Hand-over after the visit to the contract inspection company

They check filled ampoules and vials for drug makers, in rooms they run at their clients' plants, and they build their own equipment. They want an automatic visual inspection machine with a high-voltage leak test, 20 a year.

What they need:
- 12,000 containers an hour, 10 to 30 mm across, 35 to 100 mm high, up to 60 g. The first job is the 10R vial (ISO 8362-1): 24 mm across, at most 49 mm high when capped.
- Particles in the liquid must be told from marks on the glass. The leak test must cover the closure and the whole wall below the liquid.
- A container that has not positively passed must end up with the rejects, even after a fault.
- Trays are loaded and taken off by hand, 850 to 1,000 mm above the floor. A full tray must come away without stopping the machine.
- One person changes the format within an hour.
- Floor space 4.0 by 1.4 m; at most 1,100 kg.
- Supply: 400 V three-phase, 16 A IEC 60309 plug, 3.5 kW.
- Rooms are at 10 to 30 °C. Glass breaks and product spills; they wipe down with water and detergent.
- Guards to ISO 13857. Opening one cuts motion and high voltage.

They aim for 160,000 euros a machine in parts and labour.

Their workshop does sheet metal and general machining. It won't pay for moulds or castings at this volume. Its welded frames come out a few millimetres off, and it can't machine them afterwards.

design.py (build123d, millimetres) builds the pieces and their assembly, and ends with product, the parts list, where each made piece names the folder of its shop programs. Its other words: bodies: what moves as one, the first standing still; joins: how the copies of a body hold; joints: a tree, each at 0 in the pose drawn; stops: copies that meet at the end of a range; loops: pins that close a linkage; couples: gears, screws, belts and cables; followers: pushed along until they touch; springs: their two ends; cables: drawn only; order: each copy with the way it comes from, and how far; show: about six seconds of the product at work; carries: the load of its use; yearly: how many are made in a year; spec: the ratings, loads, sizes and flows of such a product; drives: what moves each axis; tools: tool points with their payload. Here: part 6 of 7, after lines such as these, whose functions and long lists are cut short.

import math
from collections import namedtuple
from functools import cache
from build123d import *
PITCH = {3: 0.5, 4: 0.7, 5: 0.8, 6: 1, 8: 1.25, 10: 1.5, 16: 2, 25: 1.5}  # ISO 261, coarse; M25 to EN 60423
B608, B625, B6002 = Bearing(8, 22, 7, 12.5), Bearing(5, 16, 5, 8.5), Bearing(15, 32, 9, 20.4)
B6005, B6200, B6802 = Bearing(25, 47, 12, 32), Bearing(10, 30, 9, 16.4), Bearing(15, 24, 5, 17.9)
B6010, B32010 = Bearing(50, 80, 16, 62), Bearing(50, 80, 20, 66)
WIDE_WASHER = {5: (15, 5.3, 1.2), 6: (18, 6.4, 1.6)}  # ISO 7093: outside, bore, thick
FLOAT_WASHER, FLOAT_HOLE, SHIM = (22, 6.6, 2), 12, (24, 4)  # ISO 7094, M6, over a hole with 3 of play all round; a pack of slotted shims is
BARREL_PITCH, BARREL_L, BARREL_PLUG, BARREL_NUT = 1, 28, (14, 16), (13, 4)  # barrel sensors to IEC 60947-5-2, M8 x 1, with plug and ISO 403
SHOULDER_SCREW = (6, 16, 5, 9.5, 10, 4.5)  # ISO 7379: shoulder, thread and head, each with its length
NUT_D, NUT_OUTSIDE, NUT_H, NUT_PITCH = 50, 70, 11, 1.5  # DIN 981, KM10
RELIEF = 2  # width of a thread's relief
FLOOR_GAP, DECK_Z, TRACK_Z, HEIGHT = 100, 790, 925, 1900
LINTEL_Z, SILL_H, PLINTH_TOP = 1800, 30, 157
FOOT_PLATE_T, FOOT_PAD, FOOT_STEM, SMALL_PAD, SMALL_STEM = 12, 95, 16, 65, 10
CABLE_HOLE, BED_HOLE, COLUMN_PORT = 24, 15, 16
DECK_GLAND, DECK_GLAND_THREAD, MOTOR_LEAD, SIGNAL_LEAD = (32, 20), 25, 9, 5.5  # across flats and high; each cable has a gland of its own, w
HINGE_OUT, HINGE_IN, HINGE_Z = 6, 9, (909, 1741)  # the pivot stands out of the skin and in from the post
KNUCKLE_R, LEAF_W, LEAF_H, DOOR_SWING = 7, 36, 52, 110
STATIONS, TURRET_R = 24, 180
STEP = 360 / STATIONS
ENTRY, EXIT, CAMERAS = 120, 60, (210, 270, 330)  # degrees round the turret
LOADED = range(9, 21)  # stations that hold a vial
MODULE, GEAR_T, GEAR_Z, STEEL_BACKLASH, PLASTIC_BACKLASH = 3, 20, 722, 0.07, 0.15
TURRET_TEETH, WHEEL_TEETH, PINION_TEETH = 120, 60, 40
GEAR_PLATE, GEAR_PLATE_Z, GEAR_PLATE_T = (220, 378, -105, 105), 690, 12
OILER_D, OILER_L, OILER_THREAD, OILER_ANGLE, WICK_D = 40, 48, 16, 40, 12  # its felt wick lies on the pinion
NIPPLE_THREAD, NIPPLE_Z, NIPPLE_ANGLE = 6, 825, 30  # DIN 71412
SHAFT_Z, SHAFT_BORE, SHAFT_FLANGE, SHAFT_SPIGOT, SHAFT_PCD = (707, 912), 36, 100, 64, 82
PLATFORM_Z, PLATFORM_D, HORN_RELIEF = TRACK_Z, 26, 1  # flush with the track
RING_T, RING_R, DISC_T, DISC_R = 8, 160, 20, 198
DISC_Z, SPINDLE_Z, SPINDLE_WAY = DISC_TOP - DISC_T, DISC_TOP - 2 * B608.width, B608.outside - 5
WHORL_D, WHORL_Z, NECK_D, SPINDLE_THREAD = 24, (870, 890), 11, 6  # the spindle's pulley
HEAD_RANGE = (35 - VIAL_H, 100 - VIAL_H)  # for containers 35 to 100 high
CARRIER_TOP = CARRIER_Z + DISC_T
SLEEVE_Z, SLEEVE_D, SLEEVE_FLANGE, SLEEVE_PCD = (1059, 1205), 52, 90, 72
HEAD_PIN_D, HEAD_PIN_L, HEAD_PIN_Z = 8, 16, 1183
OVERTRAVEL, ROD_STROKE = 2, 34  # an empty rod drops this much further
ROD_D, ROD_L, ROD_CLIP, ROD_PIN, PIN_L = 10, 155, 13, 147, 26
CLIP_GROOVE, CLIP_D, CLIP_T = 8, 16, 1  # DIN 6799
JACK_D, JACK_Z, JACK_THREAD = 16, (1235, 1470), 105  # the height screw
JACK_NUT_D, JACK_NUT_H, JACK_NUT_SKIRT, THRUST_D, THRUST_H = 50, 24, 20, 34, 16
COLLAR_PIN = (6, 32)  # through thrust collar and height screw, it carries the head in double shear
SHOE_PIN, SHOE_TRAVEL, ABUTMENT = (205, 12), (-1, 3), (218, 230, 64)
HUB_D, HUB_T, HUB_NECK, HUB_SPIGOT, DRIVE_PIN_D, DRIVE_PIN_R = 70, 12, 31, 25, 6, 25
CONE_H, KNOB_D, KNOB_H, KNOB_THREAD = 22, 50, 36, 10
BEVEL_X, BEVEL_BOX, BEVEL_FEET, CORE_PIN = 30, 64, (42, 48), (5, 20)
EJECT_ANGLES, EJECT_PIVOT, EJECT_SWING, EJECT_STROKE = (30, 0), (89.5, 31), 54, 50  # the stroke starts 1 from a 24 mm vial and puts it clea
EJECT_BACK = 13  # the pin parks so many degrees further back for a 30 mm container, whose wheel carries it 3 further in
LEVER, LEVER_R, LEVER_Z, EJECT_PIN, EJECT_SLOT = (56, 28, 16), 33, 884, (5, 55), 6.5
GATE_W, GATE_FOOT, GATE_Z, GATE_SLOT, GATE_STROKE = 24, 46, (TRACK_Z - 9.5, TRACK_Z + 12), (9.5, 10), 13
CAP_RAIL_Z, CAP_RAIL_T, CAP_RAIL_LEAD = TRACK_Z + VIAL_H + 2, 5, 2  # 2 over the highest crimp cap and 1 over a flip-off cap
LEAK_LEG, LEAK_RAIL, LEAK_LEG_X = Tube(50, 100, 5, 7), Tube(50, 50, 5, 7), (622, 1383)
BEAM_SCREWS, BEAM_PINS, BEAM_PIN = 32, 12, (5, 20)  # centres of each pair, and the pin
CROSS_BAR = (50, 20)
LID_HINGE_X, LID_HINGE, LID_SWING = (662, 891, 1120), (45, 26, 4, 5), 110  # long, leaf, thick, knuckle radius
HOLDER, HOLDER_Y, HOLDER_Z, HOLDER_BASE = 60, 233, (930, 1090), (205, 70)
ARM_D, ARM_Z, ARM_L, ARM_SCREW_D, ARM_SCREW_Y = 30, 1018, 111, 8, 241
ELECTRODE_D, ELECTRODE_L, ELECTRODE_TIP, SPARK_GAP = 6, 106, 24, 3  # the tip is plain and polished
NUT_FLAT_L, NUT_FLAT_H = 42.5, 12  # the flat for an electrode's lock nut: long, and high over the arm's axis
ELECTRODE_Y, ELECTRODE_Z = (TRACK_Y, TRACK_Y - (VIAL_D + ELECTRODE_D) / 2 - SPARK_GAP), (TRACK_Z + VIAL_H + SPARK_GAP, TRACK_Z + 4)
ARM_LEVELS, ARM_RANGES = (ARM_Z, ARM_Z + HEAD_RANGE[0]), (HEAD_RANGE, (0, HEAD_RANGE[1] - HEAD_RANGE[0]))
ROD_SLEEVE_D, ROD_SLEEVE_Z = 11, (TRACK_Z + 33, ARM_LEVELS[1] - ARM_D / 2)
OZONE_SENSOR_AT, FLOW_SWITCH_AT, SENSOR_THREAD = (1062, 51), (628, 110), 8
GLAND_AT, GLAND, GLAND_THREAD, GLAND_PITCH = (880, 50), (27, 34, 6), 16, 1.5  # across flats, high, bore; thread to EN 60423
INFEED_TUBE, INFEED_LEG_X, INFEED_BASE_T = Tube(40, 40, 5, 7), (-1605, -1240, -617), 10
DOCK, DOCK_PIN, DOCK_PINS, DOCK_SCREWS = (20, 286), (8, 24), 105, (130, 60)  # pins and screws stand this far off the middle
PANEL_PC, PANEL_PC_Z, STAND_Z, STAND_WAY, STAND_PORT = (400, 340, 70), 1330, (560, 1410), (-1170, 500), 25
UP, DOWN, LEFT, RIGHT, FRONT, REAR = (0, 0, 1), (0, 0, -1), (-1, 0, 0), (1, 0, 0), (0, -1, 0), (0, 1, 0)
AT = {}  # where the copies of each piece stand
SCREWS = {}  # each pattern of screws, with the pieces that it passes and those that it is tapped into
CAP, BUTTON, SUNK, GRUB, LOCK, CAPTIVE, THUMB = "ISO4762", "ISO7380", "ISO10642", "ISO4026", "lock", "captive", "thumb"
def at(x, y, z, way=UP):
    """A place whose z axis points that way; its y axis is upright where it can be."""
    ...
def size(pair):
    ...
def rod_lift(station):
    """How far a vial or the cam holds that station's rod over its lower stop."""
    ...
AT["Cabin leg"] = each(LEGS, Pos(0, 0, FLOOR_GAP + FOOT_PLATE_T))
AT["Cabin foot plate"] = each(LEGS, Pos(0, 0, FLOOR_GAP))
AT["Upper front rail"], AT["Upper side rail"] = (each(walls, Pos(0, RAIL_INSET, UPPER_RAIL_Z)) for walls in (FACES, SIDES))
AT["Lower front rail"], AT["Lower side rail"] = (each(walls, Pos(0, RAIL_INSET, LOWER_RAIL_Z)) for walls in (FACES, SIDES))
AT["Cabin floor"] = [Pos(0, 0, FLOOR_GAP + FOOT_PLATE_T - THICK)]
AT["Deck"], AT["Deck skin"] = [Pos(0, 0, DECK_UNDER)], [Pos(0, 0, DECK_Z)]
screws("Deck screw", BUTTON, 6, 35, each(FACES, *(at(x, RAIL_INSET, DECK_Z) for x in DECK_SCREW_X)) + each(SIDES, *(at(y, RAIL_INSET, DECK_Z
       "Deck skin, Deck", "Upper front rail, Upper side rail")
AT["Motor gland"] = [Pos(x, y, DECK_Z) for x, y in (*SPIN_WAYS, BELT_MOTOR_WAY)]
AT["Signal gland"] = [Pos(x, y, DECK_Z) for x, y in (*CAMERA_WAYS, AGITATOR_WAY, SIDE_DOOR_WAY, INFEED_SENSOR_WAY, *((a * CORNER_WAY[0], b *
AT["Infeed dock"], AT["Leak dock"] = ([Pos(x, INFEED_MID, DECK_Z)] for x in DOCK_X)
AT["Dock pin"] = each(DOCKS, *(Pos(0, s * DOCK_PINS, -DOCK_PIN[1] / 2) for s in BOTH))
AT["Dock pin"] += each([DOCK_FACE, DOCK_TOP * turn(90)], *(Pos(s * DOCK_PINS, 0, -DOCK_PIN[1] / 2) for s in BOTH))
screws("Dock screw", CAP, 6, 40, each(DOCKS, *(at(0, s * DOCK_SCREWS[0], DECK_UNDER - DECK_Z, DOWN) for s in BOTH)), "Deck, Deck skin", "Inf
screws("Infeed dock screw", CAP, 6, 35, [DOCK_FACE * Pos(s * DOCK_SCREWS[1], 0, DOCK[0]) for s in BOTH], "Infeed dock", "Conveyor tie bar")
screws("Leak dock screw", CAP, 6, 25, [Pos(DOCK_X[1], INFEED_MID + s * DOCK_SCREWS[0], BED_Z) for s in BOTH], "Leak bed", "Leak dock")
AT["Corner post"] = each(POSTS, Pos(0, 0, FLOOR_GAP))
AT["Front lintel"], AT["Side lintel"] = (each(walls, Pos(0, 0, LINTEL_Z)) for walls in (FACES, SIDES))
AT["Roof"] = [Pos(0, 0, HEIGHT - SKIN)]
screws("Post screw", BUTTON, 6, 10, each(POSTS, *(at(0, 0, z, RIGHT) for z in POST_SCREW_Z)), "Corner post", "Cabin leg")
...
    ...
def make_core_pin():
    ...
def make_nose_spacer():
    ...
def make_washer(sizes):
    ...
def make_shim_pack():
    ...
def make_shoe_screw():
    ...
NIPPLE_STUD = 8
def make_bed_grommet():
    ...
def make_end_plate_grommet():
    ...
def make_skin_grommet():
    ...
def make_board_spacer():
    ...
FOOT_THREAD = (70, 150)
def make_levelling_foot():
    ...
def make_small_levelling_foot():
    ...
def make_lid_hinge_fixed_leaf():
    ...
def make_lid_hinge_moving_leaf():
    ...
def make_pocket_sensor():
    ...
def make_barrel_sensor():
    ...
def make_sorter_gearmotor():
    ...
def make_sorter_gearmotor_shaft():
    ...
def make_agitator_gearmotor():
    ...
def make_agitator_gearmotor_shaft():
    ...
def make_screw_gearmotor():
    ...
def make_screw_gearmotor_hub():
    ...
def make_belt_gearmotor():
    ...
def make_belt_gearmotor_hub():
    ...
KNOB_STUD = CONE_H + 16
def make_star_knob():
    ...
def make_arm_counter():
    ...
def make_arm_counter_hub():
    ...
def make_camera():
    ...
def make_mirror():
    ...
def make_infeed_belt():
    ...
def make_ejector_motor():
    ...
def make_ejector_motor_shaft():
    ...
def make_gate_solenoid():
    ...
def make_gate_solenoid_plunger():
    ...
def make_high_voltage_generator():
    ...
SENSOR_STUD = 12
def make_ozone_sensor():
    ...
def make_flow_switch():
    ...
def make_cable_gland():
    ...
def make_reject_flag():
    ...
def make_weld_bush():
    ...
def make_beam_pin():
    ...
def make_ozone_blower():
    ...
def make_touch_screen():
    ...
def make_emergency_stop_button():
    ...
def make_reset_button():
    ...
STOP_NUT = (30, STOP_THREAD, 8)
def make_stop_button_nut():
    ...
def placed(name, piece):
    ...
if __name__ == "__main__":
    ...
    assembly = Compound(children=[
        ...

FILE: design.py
        *placed("Brake shoe", make_brake_shoe()),  # Brake shoe
        *placed("Brake abutment", make_brake_abutment()),  # Brake abutment
        *placed("Brake spring", make_brake_spring()),  # Brake spring
        *placed("Shoe screw", make_shoe_screw()),  # Shoe screw
        *placed("Camera mast", make_camera_mast()),  # Camera mast
        *placed("Tower cover", make_tower_cover()),  # Tower cover
        *placed("Tower cap", make_tower_cap()),  # Tower cap
        *placed("Camera block", make_camera_block()),  # Camera block
        *placed("Camera", make_camera()),  # Camera
        *placed("Camera screw", make_screw("Camera screw")),  # Camera screw
        *placed("Mirror bracket", make_mirror_bracket()),  # Mirror bracket
        *placed("Mirror", make_mirror()),  # Mirror
        *placed("Cabin track", make_cabin_track()),  # Cabin track
        *placed("Leak track", make_leak_track()),  # Leak track
        *placed("Transfer lip", make_transfer_lip()),  # Transfer lip
        *placed("Tall track post", make_tall_track_post()),  # Tall track post
        *placed("Short track post", make_short_track_post()),  # Short track post
        *placed("Entry guide", make_entry_guide()),  # Entry guide
        *placed("Nose spacer", make_nose_spacer()),  # Nose spacer
        *placed("Nose roller inner ring", make_inner_ring(B625)),  # Nose roller inner ring
        *placed("Nose roller outer ring", make_outer_ring(B625)),  # Nose roller outer ring
        *placed("Centre guide", make_centre_guide()),  # Centre guide
        *placed("Guide rail", make_guide_rail()),  # Guide rail
        *placed("Rear lane guide", make_rear_lane_guide()),  # Rear lane guide
        *placed("Rear lane island", make_rear_lane_island()),  # Rear lane island
        *placed("Front lane island", make_front_lane_island()),  # Front lane island
        *placed("Stripper guide", make_stripper_guide()),  # Stripper guide
        *placed("Guide knob", make_screw("Guide knob")),  # Guide knob
        *placed("Cap rail", make_cap_rail()),  # Cap rail
        *placed("Sorter cover", make_sorter_cover()),  # Sorter cover
        *placed("Cap rail spacer", make_cap_rail_spacer()),  # Cap rail spacer
        *placed("Rail knob", make_screw("Rail knob")),  # Rail knob
        *placed("Insulating knob", make_screw("Insulating knob")),  # Insulating knob
        *placed("Lane wall", make_lane_wall()),  # Lane wall
        *placed("Lane wall screw", make_screw("Lane wall screw")),  # Lane wall screw
        *placed("Screw gearmotor", make_screw_gearmotor()),  # Screw gearmotor
        *placed("Screw gearmotor hub", make_screw_gearmotor_hub()),  # Screw gearmotor hub
        *placed("Screw core", make_screw_core()),  # Screw core
        *placed("Screw segment", make_screw_segment()),  # Screw segment
        *placed("Screw end", make_screw_end()),  # Screw end
        *placed("Segment pin", make_segment_pin()),  # Segment pin
        *placed("Core pin", make_core_pin()),  # Core pin
        *placed("Core set screw", make_screw("Core set screw")),  # Core set screw
        *placed("Tailstock", make_tailstock()),  # Tailstock
        *placed("Tail bearing inner ring", make_inner_ring(B6802)),  # Tail bearing inner ring
        *placed("Tail bearing outer ring", make_outer_ring(B6802)),  # Tail bearing outer ring
        *placed("Sorter gearmotor", make_sorter_gearmotor()),  # Sorter gearmotor
        *placed("Sorter gearmotor shaft", make_sorter_gearmotor_shaft()),  # Sorter gearmotor shaft
        *placed("Hub set screw", make_screw("Hub set screw")),  # Hub set screw
        *placed("Ejector motor", make_ejector_motor()),  # Ejector motor
        *placed("Ejector motor shaft", make_ejector_motor_shaft()),  # Ejector motor shaft
        *placed("Ejector lever", make_ejector_lever()),  # Ejector lever
        *placed("Lever set screw", make_screw("Lever set screw")),  # Lever set screw
        *placed("Ejector pin", make_ejector_pin()),  # Ejector pin
        *placed("Lane gate", make_lane_gate()),  # Lane gate
        *placed("Gate solenoid", make_gate_solenoid()),  # Gate solenoid
        *placed("Gate solenoid plunger", make_gate_solenoid_plunger()),  # Gate solenoid plunger
        *placed("Inner leak leg", make_inner_leak_leg()),  # Inner leak leg
        *placed("Outer leak leg", make_outer_leak_leg()),  # Outer leak leg
        *placed("Leak foot plate", make_leak_foot_plate()),  # Leak foot plate
        *placed("Long leak rail", make_long_leak_rail()),  # Long leak rail
        *placed("Cross leak rail", make_cross_leak_rail()),  # Cross leak rail
        *placed("Cover lug", make_cover_lug()),  # Cover lug
        *placed("Leak shelf", make_leak_shelf()),  # Leak shelf
        *placed("Levelling foot", make_levelling_foot()),  # Levelling foot
        *placed("Foot lock nut", make_nut(FOOT_STEM)),  # Foot lock nut
        *placed("Leak front skin", make_leak_front_skin()),  # Leak front skin
        *placed("Leak leg skin", make_leak_leg_skin()),  # Leak leg skin
        *placed("Leak plinth", make_leak_plinth()),  # Leak plinth
        *placed("Leak rear skin", make_leak_rear_skin()),  # Leak rear skin
        *placed("Weld bush", make_weld_bush()),  # Weld bush
        *placed("Leak cover", make_leak_cover()),  # Leak cover
        *placed("Cover fastener", make_screw("Cover fastener")),  # Cover fastener
        *placed("High voltage generator", make_high_voltage_generator()),  # High voltage generator
        *placed("Detection board", make_detection_board()),  # Detection board
        *placed("Board spacer", make_board_spacer()),  # Board spacer
        *placed("Board screw", make_screw("Board screw")),  # Board screw
        *placed("Leak cross bar", make_leak_cross_bar()),  # Leak cross bar
        *placed("Beam", make_beam()),  # Beam
        *placed("Table bracket", make_table_bracket()),  # Table bracket
        *placed("Beam end plate", make_beam_end_plate()),  # Beam end plate
        *placed("Table strap", make_table_strap()),  # Table strap
        *placed("Beam pin", make_beam_pin()),  # Beam pin
        *placed("Leak bed", make_leak_bed()),  # Leak bed
        *placed("Bed screw", make_screw("Bed screw")),  # Bed screw
        *placed("Table", make_table()),  # Table
        *placed("Tray", make_tray()),  # Tray
        *placed("Tray bar", make_tray_bar()),  # Tray bar
        *placed("Tray peg", make_screw("Tray peg")),  # Tray peg
        *placed("Tray sensor", make_barrel_sensor()),  # Tray sensor
        *placed("End plate grommet", make_end_plate_grommet()),  # End plate grommet
        *placed("Tray divider", make_tray_divider()),  # Tray divider
        *placed("Tray follower", make_tray_follower()),  # Tray follower
        *placed("Tray slide", make_tray_slide()),  # Tray slide
        *placed("Follower handle", make_follower_handle()),  # Follower handle
        *placed("Reject flag", make_reject_flag()),  # Reject flag
        *placed("Holder base", make_holder_base()),  # Holder base
        *placed("Electrode holder", make_electrode_holder()),  # Electrode holder
        *placed("Holder screw", make_screw("Holder screw")),  # Holder screw
        *placed("Electrode arm", make_electrode_arm()),  # Electrode arm
        *placed("Arm screw", make_arm_screw()),  # Arm screw
        *placed("Earthing spring", make_earthing_spring()),  # Earthing spring
        *placed("Arm counter", make_arm_counter()),  # Arm counter
        *placed("Arm counter hub", make_arm_counter_hub()),  # Arm counter hub
        *placed("Arm counter screw", make_screw("Arm counter screw")),  # Arm counter screw
        *placed("Star knob", make_star_knob()),  # Star knob
        *placed("Knob set screw", make_screw("Knob set screw")),  # Knob set screw
        *placed("Inspection electrode", make_inspection_electrode()),  # Inspection electrode
        *placed("Electrode sleeve", make_electrode_sleeve()),  # Electrode sleeve
        *placed("Electrode lock nut", make_nut(ELECTRODE_D)),  # Electrode lock nut
        *placed("Electrode bed", make_electrode_bed()),  # Electrode bed
        *placed("Detection electrode", make_detection_electrode()),  # Detection electrode
        *placed("Insulating screen", make_insulating_screen()),  # Insulating screen
        *placed("Pocket sensor", make_pocket_sensor()),  # Pocket sensor
        *placed("Sensor plate", make_sensor_plate()),  # Sensor plate
        *placed("Sensor plate screw", make_screw("Sensor plate screw")),  # Sensor plate screw
        *placed("Lane sensor", make_barrel_sensor()),  # Lane sensor
        *placed("Sensor nut", make_nut(SENSOR_THREAD, BARREL_NUT)),  # Sensor nut
        *placed("Ozone sensor", make_ozone_sensor()),  # Ozone sensor
        *placed("Flow switch", make_flow_switch()),  # Flow switch
        *placed("Ozone blower", make_ozone_blower()),  # Ozone blower
        *placed("Bed grommet", make_bed_grommet()),  # Bed grommet
        *placed("Cable gland", make_cable_gland()),  # Cable gland
        *placed("Ozone duct", make_ozone_duct()),  # Ozone duct
        *placed("Hood post", make_hood_post()),  # Hood post
        *placed("Hood rail", make_hood_rail()),  # Hood rail
        *placed("Hood stay", make_hood_stay()),  # Hood stay
        *placed("Hood filler", make_hood_filler()),  # Hood filler
        *placed("Insulator screw", make_screw("Insulator screw")),  # Insulator screw
        *placed("Hood front pane", make_hood_front_pane()),  # Hood front pane
        *placed("Hood end pane", make_hood_end_pane()),  # Hood end pane
        *placed("Lane cover", make_lane_cover()),  # Lane cover
        *placed("Lane cover end", make_lane_cover_end()),  # Lane cover end
        *placed("Outfeed gateway", make_outfeed_gateway()),  # Outfeed gateway
        *placed("Hood lid", make_hood_lid()),  # Hood lid
        *placed("Lid handle", make_lid_handle()),  # Lid handle
        *placed("Lid hinge fixed leaf", make_lid_hinge_fixed_leaf()),  # Lid hinge fixed leaf
        *placed("Lid hinge moving leaf", make_lid_hinge_moving_leaf()),  # Lid hinge moving leaf
        *placed("Infeed base", make_infeed_base()),  # Infeed base
        *placed("Infeed leg", make_infeed_leg()),  # Infeed leg
        *placed("Long infeed rail", make_long_infeed_rail()),  # Long infeed rail
        *placed("Cross infeed rail", make_cross_infeed_rail()),  # Cross infeed rail
        *placed("Small levelling foot", make_small_levelling_foot()),  # Small levelling foot
        *placed("Small foot lock nut", make_nut(SMALL_STEM)),  # Small foot lock nut
        *placed("Infeed front skin", make_infeed_front_skin()),  # Infeed front skin
        *placed("Infeed rear skin", make_infeed_rear_skin()),  # Infeed rear skin
        *placed("Frame spacer", make_frame_spacer()),  # Frame spacer
        *placed("Shim pack", make_shim_pack()),  # Shim pack
        *placed("Wide washer", make_washer(FLOAT_WASHER)),  # Wide washer
        *placed("Leak frame bolt", make_screw("Leak frame bolt")),  # Leak frame bolt
        *placed("Infeed frame bolt", make_screw("Infeed frame bolt")),  # Infeed frame bolt
        *placed("Skin grommet", make_skin_grommet()),  # Skin grommet
        *placed("Screen stand", make_screen_stand()),  # Screen stand
        *placed("Touch screen", make_touch_screen()),  # Touch screen
        *placed("Touch screen screw", make_screw("Touch screen screw")),  # Touch screen screw
        *placed("Emergency stop button", make_emergency_stop_button()),  # Emergency stop button
        *placed("Stop button nut", make_stop_button_nut()),  # Stop button nut
        *placed("Reset button", make_reset_button()),  # Reset button
        *placed("Earth stud", make_earth_stud()),  # Earth stud
        *placed("Conveyor tie bar", make_conveyor_tie_bar()),  # Conveyor tie bar
        *placed("Tie bar screw", make_screw("Tie bar screw")),  # Tie bar screw
        *placed("Conveyor side", make_conveyor_side()),  # Conveyor side
        *placed("Conveyor side screw", make_screw("Conveyor side screw")),  # Conveyor side screw
        *placed("Slider bed", make_slider_bed()),  # Slider bed
        *placed("Loading plate", make_loading_plate()),  # Loading plate
        *placed("Conveyor end cover", make_conveyor_end_cover()),  # Conveyor end cover
        *placed("Slider bed screw", make_screw("Slider bed screw")),  # Slider bed screw
        *placed("Slider bed nut", make_nut(4)),  # Slider bed nut
        *placed("Roller bearing block", make_roller_bearing_block()),  # Roller bearing block
        *placed("Head bearing block", make_head_bearing_block()),  # Head bearing block
        *placed("Jack lug", make_jack_lug()),  # Jack lug
        *placed("Roller bearing inner ring", make_inner_ring(B6002)),  # Roller bearing inner ring
        *placed("Roller bearing outer ring", make_outer_ring(B6002)),  # Roller bearing outer ring
        *placed("Tail shaft", make_tail_shaft()),  # Tail shaft
        *placed("Head shaft", make_head_shaft()),  # Head shaft
        *placed("Belt roller", make_belt_roller()),  # Belt roller
        *placed("Roller cone", make_roller_cone()),  # Roller cone
        *placed("Roller set screw", make_screw("Roller set screw")),  # Roller set screw
        *placed("Belt gearmotor", make_belt_gearmotor()),  # Belt gearmotor
        *placed("Belt gearmotor hub", make_belt_gearmotor_hub()),  # Belt gearmotor hub
        *placed("Belt motor screw", make_screw("Belt motor screw")),  # Belt motor screw
        *placed("Belt hub set screw", make_screw("Belt hub set screw")),  # Belt hub set screw
        *placed("Infeed belt", make_infeed_belt()),  # Infeed belt
        *placed("Front funnel guide", make_front_funnel_guide()),  # Front funnel guide
        *placed("Rear funnel guide", make_rear_funnel_guide()),  # Rear funnel guide
        *placed("Funnel screw", make_screw("Funnel screw")),  # Funnel screw
        *placed("Agitator", make_agitator()),  # Agitator
        *placed("Agitator plate", make_agitator_plate()),  # Agitator plate
        *placed("Agitator gearmotor", make_agitator_gearmotor()),  # Agitator gearmotor
        *placed("Agitator gearmotor shaft", make_agitator_gearmotor_shaft()),  # Agitator gearmotor shaft
        *placed("Agitator plate screw", make_screw("Agitator plate screw")),  # Agitator plate screw
        *placed("Agitator washer", make_washer(WIDE_WASHER[6])),  # Agitator washer
        *placed("Agitator screw", make_screw("Agitator screw")),  # Agitator screw
        *placed("Infeed tunnel", make_infeed_tunnel()),  # Infeed tunnel
        *placed("Infeed gateway", make_infeed_gateway()),  # Infeed gateway
        *placed("Loading shelf", make_loading_shelf()),  # Loading shelf
        *placed("Shelf screw", make_screw("Shelf screw")),  # Shelf screw
        *placed("Shelf nut", make_nut(4)),  # Shelf nut
        *placed("Stop rail spacer", make_stop_rail_spacer()),  # Stop rail spacer
        *placed("Tray stop rail", make_tray_stop_rail()),  # Tray stop rail
        *placed("Stop rail screw", make_screw("Stop rail screw")),  # Stop rail screw
        *placed("Button screw M4x8", make_screw("Button screw M4x8")),  # Button screw M4x8
        *placed("Button screw M4x10", make_screw("Button screw M4x10")),  # Button screw M4x10
        *placed("Button screw M4x12", make_screw("Button screw M4x12")),  # Button screw M4x12
        *placed("Button screw M5x8", make_screw("Button screw M5x8")),  # Button screw M5x8
        *placed("Button screw M5x10", make_screw("Button screw M5x10")),  # Button screw M5x10
        *placed("Button screw M5x12", make_screw("Button screw M5x12")),  # Button screw M5x12
        *placed("Button screw M5x16", make_screw("Button screw M5x16")),  # Button screw M5x16
        *placed("Cap screw M4x12", make_screw("Cap screw M4x12")),  # Cap screw M4x12
        *placed("Cap screw M4x20", make_screw("Cap screw M4x20")),  # Cap screw M4x20
        *placed("Cap screw M5x10", make_screw("Cap screw M5x10")),  # Cap screw M5x10
        *placed("Cap screw M5x12", make_screw("Cap screw M5x12")),  # Cap screw M5x12
        *placed("Cap screw M5x16", make_screw("Cap screw M5x16")),  # Cap screw M5x16
        *placed("Cap screw M5x25", make_screw("Cap screw M5x25")),  # Cap screw M5x25
        *placed("Cap screw M5x30", make_screw("Cap screw M5x30")),  # Cap screw M5x30
        *placed("Cap screw M6x20", make_screw("Cap screw M6x20")),  # Cap screw M6x20
        *placed("Cap screw M6x25", make_screw("Cap screw M6x25")),  # Cap screw M6x25
        *placed("Cap screw M6x35", make_screw("Cap screw M6x35")),  # Cap screw M6x35
        *placed("Cap screw M6x40", make_screw("Cap screw M6x40")),  # Cap screw M6x40
        *placed("Cap screw M8x30", make_screw("Cap screw M8x30")),  # Cap screw M8x30
        *placed("Countersunk screw M4x12", make_screw("Countersunk screw M4x12")),  # Countersunk screw M4x12
        *placed("Countersunk screw M4x16", make_screw("Countersunk screw M4x16")),  # Countersunk screw M4x16
        *placed("Countersunk screw M5x16", make_screw("Countersunk screw M5x16")),  # Countersunk screw M5x16
    ])


# ---------------------------------------------------------------- product: pieces

STAINLESS, FREE_CUTTING, ALUMINIUM, ACETAL = "stainless steel 304", "stainless steel 303", "aluminium 6061-T6", "acetal (POM)"
BRUSHED, ANODISED, WHITE, BLACK, GREY, TINTED = "brushed stainless steel", "#d9dde1 anodised aluminium", "white plastic", "black plastic", "grey plastic", "#24164a clear"


def names(text):
    return [name.strip() for name in text.split(",")]

MADE = {
    (STAINLESS, BRUSHED): """Cabin leg, Cabin foot plate, Upper front rail, Upper side rail, Lower front rail, Lower side rail, Cabin floor, Deck skin, Corner post, Front lintel, Side lintel, Roof,
        Front panel, Rear panel, Plinth, Right panel, Left panel, Door handle, Tapping pad, Control plate, Gear plate, Column plate, Gear pillar, Column, Drive pillar, Drum skirt, Drum shoulder, Drum shell, Drum lid,
        Height screw, Standoff, Tower cover, Tower cap, Mirror bracket, Cabin track, Leak track, Tall track post, Short track post, Lane wall, Inner leak leg,
        Outer leak leg, Leak foot plate, Long leak rail, Cross leak rail, Cover lug, Leak shelf, Leak front skin, Leak rear skin, Leak cover, Table, Tray, Tray follower, Follower handle, Arm screw,
        Detection electrode, Ozone duct, Infeed base, Infeed leg, Long infeed rail, Cross infeed rail, Infeed front skin, Infeed rear skin, Frame spacer, Screen stand, Slider bed,
        Conveyor end cover, Tail shaft, Head shaft, Bearing retainer, Inspection electrode, Wheel spacer, Transfer lip, Infeed tunnel, Infeed gateway, Loading plate, Lane gate, Isolator plate, Lid handle,
        Table strap, Tray slide, Leak leg skin, Leak plinth""",
    (FREE_CUTTING, "stainless steel"): "Handle rose, Turret shaft, Gear spacer, Wheel shaft, Sorter hub, Wheel cone, Spindle, Platform, Rod, Idler post",
    (ALUMINIUM, ANODISED): """Deck, Sensor bar, Turret housing, Column foot, Wheel housing, Lower disc, Light collar, Light plate, Upper disc, Head sleeve, Cam plate, Drum pillar, Spin plate,
        Spin pulley, Tailstock, Ejector lever, Leak cross bar, Beam, Table bracket, Beam end plate, Leak bed, Tray divider, Hood post, Hood rail, Hood stay, Conveyor tie bar, Conveyor side,
        Roller bearing block, Belt roller, Cup, Hood filler, Brake abutment, Agitator plate, Tray bar, Head bearing block, Roller cone, Jack lug, Sensor plate""",
    (ALUMINIUM, "black anodised aluminium"): "Pane block, Camera mast, Camera block, Infeed dock, Leak dock",
    ("aluminium 5052-H32", "black anodised aluminium"): "Light screen",
    ("steel C45", "blackened steel"): "Pinion, Turret gear, Bearing spacer",
    ("stainless steel 420", "stainless steel"): "Lift cam",
    ("phosphor bronze", "bronze"): "Height nut, Thrust collar",
    (ACETAL, WHITE): """Wheel gear, Star wheel, Bearing cover ring, Rod bush, Electrode bed, Entry guide, Centre guide, Guide rail, Rear lane guide, Rear lane island, Front lane island,
        Stripper guide, Sorting wheel, Agitator, Screw segment, Screw end, Segment pin, Cap rail spacer, Holder base, Electrode holder, Electrode arm, Insulating screen""",
    (ACETAL, BLACK): "Front funnel guide, Rear funnel guide",
    ("HDPE", BLACK): "Loading shelf, Tray stop rail, Stop rail spacer",
    ("acrylic", TINTED): "Door pane, Side door pane, Right pane, Left pane, Hood front pane, Hood end pane, Lane cover, Lane cover end, Hood lid",
    ("PC", "clear"): "Cap rail, Sorter cover, Outfeed gateway",
    ("acrylic", BLACK): "Light shield",
    ("PTFE", WHITE): "Electrode sleeve",
    ("G10 laminate", "#c3cfa5 plastic"): "Screw core",
    ("rubber EPDM", "black rubber"): "Motor collar",
    ("phenolic laminate", "brown plastic"): "Brake shoe",
    (STAINLESS, "stainless steel"): "Brake spring, Earthing spring",
    ("FR4", "green plastic"): "Detection board",
}
BEARINGS = {"Wheel bearing": "BEARING 6005", "Idler": "BEARING 6200", "Tail bearing": "BEARING 6802", "Roller bearing": "BEARING 6002", "Nose roller": "BEARING 625"}
STANDARD = {**dict.fromkeys(names("Fitting nut, Slider bed nut, Shelf nut"), "ISO4032 M4"), "Rod clip": f"DIN6799 {CLIP_GROOVE}",
            "Foot lock nut": f"ISO4032 M{FOOT_STEM}", "Small foot lock nut": f"ISO4032 M{SMALL_STEM}", "Electrode lock nut": f"ISO4032 M{ELECTRODE_D}",
            "Sensor nut": f"ISO4035 M{SENSOR_THREAD}x{BARREL_PITCH}",
            "Cup bearing": "BEARING 625", "Cam roller": "BEARING 625", **{f"{name} {ring} ring": sold for name, sold in BEARINGS.items() for ring in ("inner", "outer")}}
STEEL, MOTOR_BLACK = "stainless steel", "black paint"
# What each unit is sold as, its material and finish, and the grams of each of its parts
UNITS = [
    ("tapered roller bearing 32010 X, 50 x 80 x 20", "bearing steel 100Cr6", "steel", {"Turret bearing inner ring": 230, "Turret bearing outer ring": 140}),
    ("ball bearing 6010-2RS, 50 x 80 x 16", "bearing steel 100Cr6", "steel", {"Head bearing inner ring": 110, "Head bearing outer ring": 150}),
    ("stainless ball bearing 608-2RS, 8 x 22 x 7, sealed on both sides", "stainless steel 420", STEEL, {"Spindle bearing inner ring": 4, "Spindle bearing outer ring": 8}),
    ("lock nut KM10, M50 x 1.5, with locking insert", "steel", "steel", {"Lock nut": 140}),
    ("parallel key DIN 6885 B 14 x 9 x 20", "steel", "steel", {"Turret key": 20}),
    ("parallel key DIN 6885 A 8 x 7 x 20", "steel", "steel", {"Wheel key": 8}),
    *((f"grooved pin ISO 8741 {d} x {length}", STEEL, STEEL, {name: grams})
      for name, d, length, grams in (("Drive pin", DRIVE_PIN_D, 2 * HUB_T, 5), ("Roller pin", B625.bore, PIN_L, 4), ("Head pin", HEAD_PIN_D, HEAD_PIN_L, 6), ("Ejector pin", *EJECT_PIN, 8),
                                     ("Core pin", *CORE_PIN, 3), ("Beam pin", *BEAM_PIN, 3), ("Dock pin", *DOCK_PIN, 9), ("Collar pin", *COLLAR_PIN, 7))),
    ("weld stud M6 x 16 with ring lug, lock washer and nut", STAINLESS, STEEL, {"Earth stud": 8}),
    ("shaft end washer 9 x 34 x 2.5", "steel", "zinc steel", {"End washer": 16}),
    ("washer ISO 7093 M5", STAINLESS, STEEL, {"Idler washer": 1.5}),
    ("washer ISO 7093 M6", STAINLESS, STEEL, {"Agitator washer": 2.8}),
    ("washer DIN 7349 M6", STAINLESS, STEEL, {"Pillar washer": 4.6}),
    ("washer ISO 7094 M6", STAINLESS, STEEL, {"Wide washer": 5.5}),
    ("pack of slotted shims for M6, 24 mm, in leaves of 0.1 to 2", STAINLESS, STEEL, {"Shim pack": 11}),
    ("shoulder screw ISO 7379 6 x 16, M5", STEEL, STEEL, {"Shoe screw": 7}),
    ("grease nipple DIN 71412 A M6", STEEL, STEEL, {"Grease nipple": 3}),
    ("single-point lubricator 30 ml for six months, M16, with felt wick", "PA6", "yellow plastic", {"Gear oiler": 80}),
    ("shaft seal DIN 3760 60 x 80 x 8, FKM", "rubber FKM", "black rubber", {"Lip seal": 25}),
    ("dry bearing bush 35 x 39 x 20", "bronze", "bronze", {"Steady bush": 35}),
    ("dry bearing bush 16 x 18 x 20", "bronze", "bronze", {"Pillar bush": 8}),
    *((f"cable grommet for a {hole} mm hole", "rubber EPDM", "black rubber", {name: grams})
      for name, hole, grams in (("Bed grommet", BED_HOLE, 1.4), ("Column grommet", COLUMN_PORT, 0.6))),
    (f"sheet grommet for a {CABLE_HOLE} mm hole", "rubber EPDM", "black rubber", {"Skin grommet": 1.3}),
    (f"long cable grommet for a {BED_HOLE} mm hole", "rubber EPDM", "black rubber", {"End plate grommet": 1.8}),
    ("spacer sleeve 3.4 x 6 x 8", "brass", "brass", {"Board spacer": 1}),
    ("spacer ring 5.3 x 8 x 2", STAINLESS, STEEL, {"Nose spacer": 0.5}),
    ("levelling foot M16, 95 mm pad, 15 kN", STEEL, STEEL, {"Levelling foot": 750}),
    ("levelling foot M10, 65 mm pad, 5 kN", STEEL, STEEL, {"Small levelling foot": 280}),
    ("main switch, 3 poles, 400 V 25 A, with detent and 6 mm square shaft", "PA6", BLACK, {"Isolator": 170, "Isolator shaft": 20}),
    ("door-coupling handle for a 6 mm square shaft, for padlock", "PA6", BLACK, {"Isolator bezel": 45, "Isolator knob": 40}),
    ("service socket 230 V 16 A with flap", "PA6", WHITE, {"Service socket": 60}),
    ("mains inlet IEC 60309, 400 V 16 A, 3P+N+E", "PA6", "red plastic", {"Mains inlet": 130}),
    ("fan 120 x 25, 24 V 4 W, with plug-in lead", "PBT", BLACK, {"Cabinet fan": 160}),
    ("lift-off pane hinge with 110 degree stop, left hand", "aluminium", ANODISED, {"Left hinge pin leaf": 50, "Left hinge door leaf": 80}),
    ("lift-off pane hinge with 110 degree stop, right hand", "aluminium", ANODISED, {"Right hinge pin leaf": 50, "Right hinge door leaf": 80}),
    ("torque hinge 45 mm, 3 N m, with stop heel", STEEL, STEEL, {"Lid hinge fixed leaf": 45, "Lid hinge moving leaf": 40}),
    ("coded magnetic safety switch with 30 N holding magnet, 24 V, two channels", "PBT", GREY, {"Guard switch": 50}),
    ("coded magnet for a safety switch", "PBT", GREY, {"Switch magnet": 15}),
    ("photoelectric sensor 24 V, diffuse", "PBT", BLACK, {"Infeed sensor": 20}),
    ("photoelectric sensor M8 x 1, 24 V, diffuse, 70 mm range", STEEL, STEEL, {"Tray sensor": 18}),
    ("photoelectric sensor M8 x 1, 24 V, diffuse, 20 mm range", STEEL, STEEL, {"Lane sensor": 18}),
    ("photoelectric sensor 24 V with 2 mm spot and background suppression, 300 mm range", "PBT", BLACK, {"Pocket sensor": 45}),
    ("ozone sensor 24 V", "PBT", WHITE, {"Ozone sensor": 60}),
    ("air flow switch 24 V", "PBT", GREY, {"Flow switch": 150}),
    ("mounting rail EN 60715, 35 x 7.5", "steel", "zinc steel", {"Mounting rail": 260}),
    ("circuit breaker, 4 poles, 400 V 16 A, with rail clip", "PA6", WHITE, {"Breaker": 480}),
    ("residual current breaker with overload trip, 2 poles, 230 V 10 A 30 mA, with rail clip", "PA6", WHITE, {"Control breaker": 220}),
    ("contactor, 4 poles, 400 V 18 A, coil 24 V, with rail clip", "PA6", GREY, {"Contactor": 380}),
    ("terminal block, 20 ways on three decks, 400 V 32 A, with earth bar, a fuse in each outgoing way and rail clip", "PA6", GREY, {"Terminal block": 250}),
    ("power supply 24 V 20 A, with rail clip", "aluminium", "aluminium", {"Power supply": 1100}),
    ("safety relay 24 V, two channels, manual reset, with rail clip", "PA6", "yellow plastic", {"Safety relay": 200}),
    ("PLC 24 V with motion bus, 32 digital and 4 analogue channels, 8 relay outputs of 5 A in two groups of four, with rail clip", "PA6", "dark grey plastic", {"PLC": 900}),
    ("servo drive 230 V 750 W, 5 A, 15 A peak, with safe torque off and brake output", "aluminium", "dark grey plastic", {"Servo drive": 1200}),
    ("inverter 230 V 370 W with safe torque off", "aluminium", GREY, {"Inverter": 1100}),
    ("fanless vision computer 24 V 90 W, four GigE ports, two disks", "aluminium", "black anodised aluminium", {"Vision computer": 4200}),
    ("servo gearmotor 230 V 750 W, 22 N m at 300 rpm after its planetary gearbox 10:1, with absolute encoder and brake", "steel", MOTOR_BLACK, {"Turret gearmotor": 6600, "Turret gearmotor shaft": 400}),
    ("servo motor 230 V 200 W, 0.64 N m, 3000 rpm, with encoder", "steel", MOTOR_BLACK, {"Spin motor": 985, "Spin motor shaft": 65}),
    ("servo gearmotor 230 V 200 W, 6 N m at 300 rpm after its planetary gearbox 10:1, with absolute encoder", "steel", MOTOR_BLACK, {"Sorter gearmotor": 2000, "Sorter gearmotor shaft": 80}),
    ("servo gearmotor 230 V 400 W, 3.6 N m at 1000 rpm after its bevel gearbox 3:1, with absolute encoder", "steel", MOTOR_BLACK, {"Screw gearmotor": 3200, "Screw gearmotor hub": 150}),
    ("three-phase motor 230 V 180 W, 1400 rpm, with encoder and worm gearbox 15:1", "aluminium", "grey paint", {"Belt gearmotor": 5200, "Belt gearmotor hub": 200}),
    ("brushless motor 24 V 20 W, 1.2 N m at 60 rpm after its gearbox 50:1, with encoder and built-in drive that limits it to 1.6 N m", "aluminium", MOTOR_BLACK,
     {"Agitator gearmotor": 800, "Agitator gearmotor shaft": 70}),
    ("ball-detent overload clutch 10 N m, bore 25", "steel", "blackened steel", {"Overload clutch": 850}),
    ("inductive proximity sensor 24 V, flat, 4 mm range", "PBT", BLACK, {"Clutch sensor": 20}),
    ("pull solenoid 24 V 10 W, continuous duty, 13 mm stroke, 6 N over its return spring", "steel", "zinc steel", {"Gate solenoid": 300, "Gate solenoid plunger": 45}),
    ("servo motor 230 V 200 W, 0.64 N m, 3000 rpm, with absolute encoder", "steel", MOTOR_BLACK, {"Ejector motor": 985, "Ejector motor shaft": 65}),
    ("lobed knob 50 mm with stud M10", "PA6", WHITE, {"Wheel knob": 55}),
    ("lobed knob 50 mm with stud M10, black", "PA6", BLACK, {"Sorter knob": 55}),
    ("push-on marker flag for an 8 mm bar", "PA6", "red plastic", {"Reject flag": 1.6}),
    ("cable gland M16 x 1.5", "PA6", "light grey plastic", {"Cable gland": 20}),
    *((f"split cable gland M25 x 1.5, IP68, with flat seal, for a {lead} mm lead with plug", "PA6", BLACK, {name: 18}) for name, lead in (("Motor gland", MOTOR_LEAD), ("Signal gland", SIGNAL_LEAD))),
    ("threaded weld bush M5, 12 x 12", STAINLESS, STEEL, {"Weld bush": 9}),
    ("star knob 52 mm, bore 8", "PA6", BLACK, {"Star knob": 25}),
    ("handwheel 125 mm with grip, bore 16", "bakelite", BLACK, {"Handwheel": 480}),
    ("mechanical position counter, hollow shaft 16", "PA6", GREY, {"Head counter": 90, "Head counter hub": 60}),
    ("mechanical position counter, hollow shaft 8", "PA6", GREY, {"Arm counter": 30, "Arm counter hub": 15}),
    ("vial 10R ISO 8362-1, filled and capped", "glass", "clear", {"Vial": 21}),
    ("LED back light 24 V 6 W", "aluminium", WHITE, {"Back light": 150}),
    ("monochrome GigE camera 24 V 3 W with C-mount lens", "aluminium", "black anodised aluminium", {"Camera": 170}),
    ("front surface mirror 100 x 40 x 3", "glass", "chrome", {"Mirror": 30}),
    ("endless flat belt 8 x 2, polyurethane 95 A, fitted with 8% stretch for 80 N a run", "TPU", "green rubber", {"Spin belt": 4}),
    ("endless conveyor belt 316 x 2, polyurethane", "TPU", "dark grey rubber", {"Infeed belt": 1400}),
    ("high voltage generator 35 kV, high frequency, 24 V 60 W, with pulse transformer", "aluminium", "grey paint", {"High voltage generator": 5500}),
    ("extractor blower 24 V 40 W, 50 mm ports", "aluminium", "grey paint", {"Ozone blower": 1400}),
    ("touch screen 15 inch in a stainless housing, 24 V 40 W", STEEL, "dark grey paint", {"Touch screen": 7500}),
    ("emergency stop button 22 mm, two contacts", "PA6", "red plastic", {"Emergency stop button": 50}),
    ("ring nut M22 x 1.5 for a push button", "PA6", BLACK, {"Stop button nut": 3}),
    ("push button 22 mm, one contact", "PA6", "blue plastic", {"Reset button": 30}),
]


def thread(male, d, start, end, place=Location(), pitch=None):
    return {"male": male, "d": d, "pitch": pitch or PITCH[d], "from": list((place * Pos(0, 0, start)).position), "to": list((place * Pos(0, 0, end)).position)}

# Threads by which two pieces screw together without a standard screw
THREADS = {
    "Turret shaft": [thread(True, NUT_D, 0, GEAR_Z - SHAFT_Z[0] - RELIEF, pitch=NUT_PITCH)],
    "Head sleeve": [thread(True, NUT_D, 0, CARRIER_TOP - B6010.width - SLEEVE_Z[0] - RELIEF, pitch=NUT_PITCH)],
    "Lock nut": [thread(False, NUT_D, 0, NUT_H, pitch=NUT_PITCH)],
    "Spindle": [thread(True, SPINDLE_THREAD, PLATFORM_Z - SPINDLE_Z - 0.5, 2 * B608.width - 0.5 + RELIEF)],
    "Platform": [thread(False, SPINDLE_THREAD, 0, RING_T)],
    "Shoe screw": [thread(True, SHOULDER_SCREW[2], 0, -SHOULDER_SCREW[3])],
    "Grease nipple": [thread(True, NIPPLE_THREAD, 0, -NIPPLE_STUD)],
    "Gear oiler": [thread(True, OILER_THREAD, 0, GEAR_PLATE_T + 2)],
    "Height screw": [thread(True, JACK_D, 0, JACK_THREAD)],
    "Height nut": [thread(False, JACK_D, JACK_NUT_H, 0)],
    "Arm screw": [thread(True, ARM_SCREW_D, 0, size(HOLDER_Z) - 5)],
    "Electrode arm": [thread(False, d, NUT_FLAT_H if y in ELECTRODE_Y else ARM_D / 2, -ARM_D / 2, at(0, 0, y - ARM_START, REAR)) for d, y in ARM_THREADS],
    "Inspection electrode": [thread(True, ELECTRODE_D, ELECTRODE_L, ELECTRODE_TIP)],
    "Electrode sleeve": [thread(False, ELECTRODE_D, 0, size(ROD_SLEEVE_Z))],
    "Levelling foot": [thread(True, FOOT_STEM, *FOOT_THREAD)],
    "Small levelling foot": [thread(True, SMALL_STEM, *FOOT_THREAD)],
    **dict.fromkeys(("Wheel knob", "Sorter knob"), [thread(True, KNOB_THREAD, 0, -KNOB_STUD)]),
    "Cable gland": [thread(True, GLAND_THREAD, 0, -SENSOR_STUD, pitch=GLAND_PITCH)],
    "Ozone sensor": [thread(True, SENSOR_THREAD, 0, -SENSOR_STUD)],
    "Flow switch": [thread(True, SENSOR_THREAD, 0, -SENSOR_STUD)],
    "Emergency stop button": [thread(True, STOP_THREAD, 0, -STOP_DEEP, pitch=1.5)],
    "Reset button": [thread(True, STOP_THREAD, 0, -STOP_DEEP, pitch=1.5)],
    "Stop button nut": [thread(False, STOP_THREAD, 0, STOP_NUT[2], pitch=1.5)],
    **dict.fromkeys(("Tray sensor", "Lane sensor"), [thread(True, SENSOR_THREAD, 0, -BARREL_L, pitch=BARREL_PITCH)]),
    "Tray bar": [thread(False, SENSOR_THREAD, 0, -CROSS_BAR[1], AT["Tray bar"][0].inverse() * place, BARREL_PITCH) for place in AT["Tray sensor"]],
    "Sorter cover": [thread(False, SENSOR_THREAD, 0, -CAP_RAIL_T, AT["Sorter cover"][0].inverse() * place, BARREL_PITCH) for place in AT["Lane sensor"]],
    **dict.fromkeys(("Motor gland", "Signal gland"), [thread(True, DECK_GLAND_THREAD, 0, -SENSOR_STUD)]),
    **dict.fromkeys(("Cabin foot plate", "Leak foot plate"), [thread(False, FOOT_STEM, 0, FOOT_PLATE_T)]),
    "Infeed base": [thread(False, SMALL_STEM, FLOOR_GAP, FLOOR_GAP + INFEED_BASE_T, AT["Infeed base"][0].inverse() * place) for place in AT["Small levelling foot"]],
    "Touch screen": [thread(False, STOP_THREAD, PANEL_PC[2], PANEL_PC[2] - STOP_DEEP, Pos(*spot), 1.5) for spot in (STOP_AT, RESET_AT)],
}


def unit_threads(name):
    """The tapped holes of a bought unit: one for each screw that ends in its first copy."""
    found = []
    for pattern, screw in SCREWS.items():
        if name in screw.into:
            owners = [copy.position for other in screw.into for copy in AT[other]]
            for place in AT[pattern]:
                local = AT[name][0].inverse() * place
                if min(owners, key=lambda spot: (spot - place.position).length + 100 * (screw.kind == GRUB and spot.Z > place.position.Z + 1)) == AT[name][0].position:
                    found.append(thread(False, screw.d, *((3, -screw.length - 1) if screw.kind == GRUB else (-screw.grip, -thread_depth(screw))), local))
    return found


def piece_list():
    pieces = {name: {"folder": name.lower().replace(" ", "_"), "material": material, "finish": finish} for (material, finish), text in MADE.items() for name in names(text)}
    pieces |= {name: {"folder": name.lower().replace(" ", "_"), "material": STAINLESS, "finish": STEEL} for name in SPRINGS}
    pieces |= {name: {"bought": sold} for name, sold in STANDARD.items()}
    for sold, material, finish, parts in UNITS:
        for name, grams in parts.items():
            pieces[name] = {"bought": sold, "material": material, "finish": finish, "grams": grams, **({"threads": holes} if (holes := unit_threads(name)) else {})}
    for pattern, screw in SCREWS.items():
        name = COUNTED_AS.get(pattern, [pattern])[0]
        own = {LOCK: "captive panel screw, 27 mm head,", CAPTIVE: "captive panel screw, 13 mm head,", THUMB: "knurled thumb screw, 16 mm head,"}.get(screw.kind)
        pieces[name] = {"bought": f"{own or screw.kind} M{screw.d}x{screw.length}", "finish": STEEL}
        if own:
            pieces[name] |= {"material": STEEL, "threads": [thread(True, screw.d, -screw.grip, -screw.length)]}
    for name, threads in THREADS.items():
        pieces[name].setdefault("threads", []).extend(threads)
    pieces["Insulating knob"] |= {"bought": "polyamide " + pieces["Insulating knob"]["bought"], "material": "PA6", "finish": BLACK}
    pieces["Vial"]["prop"] = True
    return pieces


# ---------------------------------------------------------------- product: bodies, joins and joints


def copies(text, which=None):
    """The copies of these pieces: all of them, or those at the places listed."""
    return [one(name, k) for name in names(text) for k in (range(len(AT[name])) if which is None else which)]


def one(name, k=0):
    piece, before = COUNTED_AS.get(name, (name, 0))
    return f"{piece}-{before + k + 1}"


def pairs(first, second, kind):
    return [[a, b, kind] for a, b in zip(copies(first), copies(second), strict=True)]


def nearest(first, second, kind, count=1):
    """Joins each copy of the first pieces to the copies of the second that stand nearest in plan."""
    def spots(text):
        return [(one(name, k), place.position) for name in names(text) for k, place in enumerate(AT[name])]

    return [[a, b, kind] for a, p in spots(first) for b, _ in sorted(spots(second), key=lambda s: math.hypot(s[1].X - p.X, s[1].Y - p.Y))[:count]]


def door_hinges(door, leaf):
    side = "Left" if DOORS[door][1] > 0 else "Right"
    first = 2 * sum(hand == DOORS[door][1] for _, hand, _ in DOORS[:door])
    return copies(f"{side} hinge {leaf} leaf", (first, first + 1))


def door_pane_copy(door):
    return copies("Door pane, Side door pane")[door]


def spring_copy(station):
    return next(one(name, stations.index(station)) for name, stations in SPRING_STATIONS.items() if station in stations)


def share(k, count):
    return range(k * count, (k + 1) * count)


BODIES, JOINTS = {"frame": []}, []


def joint(name, kind, on, place, members, axis=None, **more):
    BODIES[name] = members
    JOINTS.append({"name": name, "type": kind, "on": on, "moves": name, "at": list(place.position), "axis": list(axis or place.z_axis.direction), **more})


joint("turret", "hinge", "frame", AT["Turret housing"][0], [one("Lock nut"), *copies(
    """Turret shaft, Turret key, Turret bearing inner ring, Steady bush, Bearing spacer, Gear spacer, Turret gear, Lower disc, Bearing cover ring, Disc screw, Cover ring screw, Spindle bearing outer ring, Pillar bush,
    Light screen, Light screen screw""")])
joint("pinion", "hinge", "frame", AT["Pinion"][0], copies("Turret gearmotor shaft, Pinion, End washer, End screw with thread lock", [0]))
for k, wheel in enumerate(("infeed wheel", "exit wheel")):
    joint(wheel, "hinge", "frame", AT["Wheel housing"][k], copies("Wheel shaft, Wheel key, Wheel spacer, Overload clutch, Wheel gear, Drive pin, Star wheel, Wheel cone, Wheel knob", [k])
          + copies("End washer, End screw with thread lock", [k + 1]) + copies("Wheel bearing inner ring", share(k, 2)) + copies("Wheel gear screw", share(k, 4)))
joint("sorting wheel", "hinge", "frame", AT["Sorter gearmotor"][0], copies("Sorter gearmotor shaft, Sorter hub, Hub set screw, Sorting wheel, Sorter knob") + copies("Drive pin, Wheel cone", [2]))
joint("leak screw", "hinge", "frame", AT["Screw core"][0], copies("Screw gearmotor hub, Screw core, Core pin, Screw segment, Screw end, Segment pin, Core set screw, Tail bearing inner ring"))
joint("agitator", "hinge", "frame", AT["Agitator gearmotor"][0], copies("Agitator gearmotor shaft, Agitator, Agitator washer, Agitator screw"))
joint("nose roller", "hinge", "frame", AT["Nose roller outer ring"][0], copies("Nose roller outer ring"))
joint("head", "slide", "frame", AT["Cam plate"][0], [one("Lock nut", 1), *copies(
    """Head sleeve, Head bearing inner ring, Cam plate, Lift cam, Cam plate screw, Cam screw, Drum pillar, Drum pillar screw, Drum skirt, Drum shoulder, Drum shell, Drum lid, Head counter,
    Head counter screw""")], range=list(HEAD_RANGE))
joint("upper disc", "slide", "turret", AT["Upper disc"][0], copies("Upper disc, Drive pillar, Pillar washer, Drive pillar screw, Rod bush, Head bearing outer ring, Bearing retainer, Retainer screw"), range=list(HEAD_RANGE))
# The head comes down over a standing vial only as that vial's rod rides up on its spring
joint("handwheel", "hinge", "head", AT["Drum lid"][0], copies("Handwheel, Height screw, Thrust collar, Collar pin, Head counter hub, Height set screw"), range=[360 * z / PITCH[JACK_D] for z in HEAD_RANGE],
      after={f"rod {k + 1}": -HEAD_RANGE[0] for k in LOADED})
# A rod that holds a vial ends its range on it; without one it drops 2 more, to the end of its slot
for k in range(STATIONS):
    lift = rod_lift(k)
    joint(f"spindle {k + 1}", "hinge", "turret", AT["Spindle"][k], copies("Spindle, Platform", [k]) + copies("Spindle bearing inner ring", share(k, 2)) + copies("Vial", [k - LOADED[0]] * (k in LOADED)))
    joint(f"rod {k + 1}", "slide", "upper disc", AT["Rod bush"][k], [*copies("Rod, Rod clip, Roller pin, Cup bearing, Cup screw, Cup, Cam roller", [k]), spring_copy(k)],
          range=[0 if k in LOADED else -lift, ROD_STROKE - lift])
for k in range(len(SPINS)):
    joint(f"spin drive {k + 1}", "hinge", "frame", AT["Spin motor"][k], copies("Spin motor shaft, Spin pulley, Pulley set screw", [k]))
    joint(f"spin idler {k + 1}", "hinge", "frame", AT["Idler outer ring"][k], copies("Idler outer ring", [k]))
    joint(f"brake {k + 1}", "slide", "frame", AT["Brake shoe"][k], copies("Brake shoe", [k]) + copies("Brake spring", share(k, 2)), AT["Brake shoe"][k].x_axis.direction, range=[0, SHOE_TRAVEL[1]])  # it always lies on a whorl
for k, roller in enumerate(("tail roller", "infeed belt")):
    joint(roller, "hinge", "frame", AT["Belt roller"][k], copies("Belt roller", [k]) + copies("Roller cone, Roller set screw, Roller bearing inner ring", share(k, 2))
          + copies(("Tail shaft", "Head shaft, Belt gearmotor hub, Belt hub set screw")[k]))
for k, axis in enumerate((UP, DOWN)):
    joint(f"ejector {k + 1}", "hinge", "frame", AT["Ejector motor"][k], copies("Ejector motor shaft, Ejector lever, Lever set screw, Ejector pin", [k]), axis, range=[-EJECT_BACK, EJECT_SWING])
    joint(f"gate {k + 1}", "slide", "frame", AT["Gate solenoid"][k], copies("Gate solenoid plunger, Lane gate, Gate screw", [k]), DOWN, range=[0, GATE_STROKE])
for k in range(len(HOLDERS)):
    joint(f"electrode {k + 1}", "slide", "frame", HOLDERS[k] * Pos(0, ARM_SCREW_Y, ARM_LEVELS[k]),
          copies("Electrode arm, Inspection electrode, Electrode lock nut", [k]) + [one("Electrode sleeve"), one("Electrode lock nut", 2)] * k, range=list(ARM_RANGES[k]))
    joint(f"electrode knob {k + 1}", "hinge", "frame", AT["Arm counter"][k], copies("Arm screw, Arm counter hub, Star knob", [k]) + copies("Knob set screw", share(k, 2)), DOWN,
          range=[360 * z / PITCH[ARM_SCREW_D] for z in ARM_RANGES[k]])
for k, (pivot, hand, _) in enumerate(DOORS):
    joint(f"door {k + 1}", "hinge", "frame", pivot * Pos(0, 0, HINGE_Z[0]), [door_pane_copy(k), *door_hinges(k, "door"), one("Door handle", k), *copies("Switch magnet", (k, SILL + k)),
          *copies("Handle rose, Handle screw, Magnet screw", share(k, 2)), *copies("Magnet screw", share(SILL + k, 2)), *copies("Door leaf screw", share(k, 4))], (0, 0, -hand), range=[0, DOOR_SWING])
# The three hinges hold 9 N m against the lid's 8 at most; fully open, its weight stands over them
joint("hood lid", "hinge", "frame", AT["Lid hinge fixed leaf"][1], copies("Hood lid, Lid hinge moving leaf, Lid screw, Lid handle, Lid handle screw") + copies("Switch magnet", [LID])
      + copies("Magnet screw", share(LID, 2)), RIGHT, range=[0, LID_SWING], holds_by=copies("Lid hinge fixed leaf, Lid hinge moving leaf", [0]))
joint("isolator", "hinge", "frame", AT["Isolator"][0], copies("Isolator shaft, Isolator knob"), range=[0, 90], holds_by=copies("Isolator, Isolator shaft"))

STOPS = [
    *({"joint": f"door {k + 1}", "at": 0, "between": copies("Switch magnet, Guard switch", [k])} for k in range(len(DOORS))),
    *({"joint": f"door {k + 1}", "at": DOOR_SWING, "between": [door_hinges(k, "door")[0], door_hinges(k, "pin")[0]]} for k in range(len(DOORS))),
    {"joint": "hood lid", "at": 0, "between": copies("Hood lid, Leak bed")},
    {"joint": "hood lid", "at": LID_SWING, "between": copies("Lid hinge moving leaf, Hood rail", [0])},
    *({"joint": "head", "at": z, "between": copies("Head sleeve, Head pin")} for z in HEAD_RANGE),
]
SPUN = [round((angle - 2 * STEP) / STEP) for angle in CAMERAS]
COUPLES = [
    {"follows": "pinion", "drive": "turret", "ratio": -TURRET_TEETH / PINION_TEETH, "between": copies("Pinion, Turret gear")},
    *({"follows": wheel, "drive": "turret", "ratio": -TURRET_TEETH / WHEEL_TEETH, "between": [one("Wheel gear", k), one("Turret gear")]} for k, wheel in enumerate(("infeed wheel", "exit wheel"))),
    {"follows": "head", "drive": "handwheel", "ratio": PITCH[JACK_D] / 360, "between": copies("Height nut, Height screw")},
    *({"follows": f"electrode {k + 1}", "drive": f"electrode knob {k + 1}", "ratio": PITCH[ARM_SCREW_D] / 360, "between": copies("Electrode arm, Arm screw", [k])} for k in range(len(HOLDERS))),
    {"follows": "tail roller", "drive": "infeed belt", "between": copies("Belt roller"), "belt": one("Infeed belt")},
    *({"follows": f"spin idler {k + 1}", "drive": f"spin drive {k + 1}", "between": copies("Idler outer ring, Spin pulley", [k]), "belt": one("Spin belt", k)} for k in range(len(SPINS))),
    *({"follows": f"spindle {s + 1}", "drive": f"spin drive {k + 1}", "between": [one("Spindle", s), one("Spin pulley", k)], "belt": one("Spin belt", k), "crossed": True} for k, s in enumerate(SPUN)),
]
# An index of 0.12 s asks 98 N m of the turret at its peak and 44 as a mean. Screw and sorting wheel follow it over the motion bus.
# The belt runs at 12 m a minute and refills the pocket within a dwell. An ejector pushes with 19 N, where a full lane and tray need 10.
DRIVES = [
    {"joint": "turret", "by": copies("Turret gearmotor, Turret gearmotor shaft"), "rated": 66, "peak": 198, "speed": 220, "brake": True},
    *({"joint": f"spin drive {k + 1}", "by": copies("Spin motor, Spin motor shaft", [k]), "rated": 0.64, "peak": 1.9, "speed": 14400} for k in range(len(SPINS))),
    {"joint": "leak screw", "by": copies("Screw gearmotor, Screw gearmotor hub"), "rated": 3.6, "peak": 10.8, "speed": 5280},
    {"joint": "sorting wheel", "by": copies("Sorter gearmotor, Sorter gearmotor shaft"), "rated": 6, "peak": 18, "speed": 440},
    {"joint": "infeed belt", "by": copies("Belt gearmotor, Belt gearmotor hub"), "rated": 11, "peak": 18, "speed": 560},
    {"joint": "agitator", "by": copies("Agitator gearmotor, Agitator gearmotor shaft"), "rated": 1.2, "peak": 1.6, "speed": 360},
    *({"joint": f"ejector {k + 1}", "by": copies("Ejector motor, Ejector motor shaft", [k]), "rated": 0.64, "peak": 1.9, "speed": 1800} for k in range(len(EJECTORS))),
    *({"joint": f"gate {k + 1}", "by": copies("Gate solenoid, Gate solenoid plunger", [k]), "rated": 6, "peak": 6, "speed": 400} for k in range(len(EJECTORS))),
]
# Seams are TIG welded, studs are stud welded. Acrylic is solvent cemented; mirrors and the duct are bonded with silicone, which also fills the gaps
# between the screw's segments against flashover; inner rings on plain shafts get retaining compound. Platforms, set screws and the screws of moving metal parts get thread lock.
# Flanges, posts and screws on the deck are bedded in silicone, so that nothing runs through to the controls.
JOINS = [
    *pairs("Cabin foot plate", "Cabin leg", "weld"), *nearest("Upper front rail, Upper side rail, Lower front rail, Lower side rail", "Cabin leg", "weld", 2),
    *nearest("Lower front rail, Lower side rail", "Cabin floor", "weld"), *nearest("Front lintel, Side lintel", "Corner post", "weld", 2), *nearest("Front lintel, Side lintel", "Roof", "weld"),
    *pairs("Leak foot plate", "Inner leak leg, Outer leak leg", "weld"), *nearest("Long leak rail, Cross leak rail", "Inner leak leg, Outer leak leg", "weld", 2),
    *nearest("Cover lug", "Inner leak leg, Outer leak leg", "weld"), *([one("Leak shelf"), rail, "weld"] for rail in copies("Long leak rail", (0, 2))),
    *nearest("Infeed leg", "Infeed base", "weld"), *nearest("Infeed leg", "Long infeed rail", "weld"), *nearest("Cross infeed rail", "Long infeed rail", "weld", 2),
    *pairs("Drum skirt, Drum shoulder, Drum shell", "Drum shoulder, Drum shell, Drum lid", "weld"), *pairs("Tower cap", "Tower cover", "weld"), *nearest("Hood post, Hood stay", "Hood rail", "weld"),
    *([one("Earth stud", k), one(name), "weld"] for k, name in enumerate(names("Isolator plate, Leak rear skin, Right panel, Lower side rail, Leak shelf, Infeed base"))),
    *pairs("Transfer lip", "Cabin track", "weld"), *nearest("Weld bush", "Outer leak leg", "weld"), *nearest("Beam pin", "Beam", "press"), *nearest("Reject flag", "Follower handle", "press"),
    *(nearest("Tapping pad", "Side lintel" if place.position.Z > LINTEL_Z else "Corner post", "weld")[k] for k, place in enumerate(AT["Tapping pad"])),
    *pairs("Lane cover, Lane cover end", "Hood end pane, Lane cover", "glue"), *pairs("Mirror", "Mirror bracket", "glue"),
    *nearest("Turret bearing outer ring, Lip seal", "Turret housing", "press"), *pairs("Steady bush", "Turret shaft", "press"), *nearest("Pillar bush", "Lower disc", "press"),
    [one("Turret bearing inner ring"), one("Turret shaft"), "press"],
    *nearest("Wheel bearing outer ring", "Wheel housing", "press"), *pairs("Drive pin", "Wheel shaft, Sorter hub", "press"), *pairs("Head pin", "Column", "press"),
    *nearest("Rod bush", "Upper disc", "press"), *pairs("Roller pin", "Rod", "press"), *pairs("Cam roller", "Roller pin", "glue"),
    *pairs("Cup bearing", "Cup", "press"), *pairs("Idler inner ring", "Idler post", "press"), *pairs("Tail bearing outer ring", "Tailstock", "press"),
    *pairs("Segment pin", "Screw segment, Screw end", "press"), *pairs("Core pin", "Screw core", "press"), *pairs("Roller bearing outer ring", "Roller bearing block, Head bearing block", "press"),
    *nearest("Roller bearing inner ring", "Tail shaft, Head shaft", "glue"), *pairs("Ejector pin", "Ejector lever", "press"), *pairs("Ozone duct", "Ozone blower", "glue"),
    *pairs("Motor collar", "Deck skin", "glue"), *nearest("Dock pin", "Infeed dock, Leak dock", "press"), *pairs("Collar pin", "Thrust collar", "press"), *nearest("Roller cone", "Belt roller", "press"),
    *nearest("Bed grommet", "Leak bed", "press"), *nearest("End plate grommet", "Beam end plate", "press"),
    *pairs("Skin grommet, Column grommet", "Infeed rear skin, Infeed tunnel, Column", "press"),
    *nearest(", ".join(RAIL_UNITS), "Mounting rail", "clamp"),  # each snaps on with its own spring clip
    *nearest("Tray", "Table", "rests"), *pairs("Tray follower, Tray slide", "Tray, Tray follower", "rests"), *nearest("Vial", "Platform", "rests"),  # the followers slide along as their trays fill
]

# ---------------------------------------------------------------- product: order of assembly

CLEAR = 1500


def put(what, way=UP, travel=CLEAR):
    return [{"put": copies(what) if isinstance(what, str) else what, "from": list(way), "travel": travel}]


def by_path(what, *moves):
    return [{"put": what, "path": [list(move) for move in moves]}]


def stack(text, way=UP, which=None):
    """One step for each of these pieces, all from the same side."""
    return [step for name in names(text) for step in put(copies(name, which), way)]


def along(name, k=0, axis="z", sign=1):
    return tuple(round(sign * v, 6) + 0.0 for v in getattr(AT[name][k], f"{axis}_axis").direction)


def fasten(text, which=None):
    """Screws go in along their axes, those of one direction in one step."""
    steps = []
    for name in names(text):
        ways = {}
        for k in range(len(AT[name])) if which is None else which:
            ways.setdefault(along(name, k), []).append(one(name, k))
        steps += [step for way, some in ways.items() for step in put(some, way, SCREWS[name].length + 12 + LEAK_LEG.w * (name in IN_TUBES))]
    return steps


def from_behind(name, which=None, travel=10):
    """Nuts, pads and studs go on along their axes, one a step."""
    return [step for k in (range(len(AT[name])) if which is None else which) for step in put([one(name, k)], along(name, k), travel)]


def floating(pattern, which=None):
    """Shims as the gap asks, then washers and screws."""
    first = 4 * FLOATING.index(pattern)
    return put(copies("Shim pack", range(first, first + 4)), UP, 25) + from_behind("Wide washer", range(first, first + 4), 60) + fasten(pattern, which)


def rings(name, which=None):
    return copies(f"{name} inner ring, {name} outer ring", which)
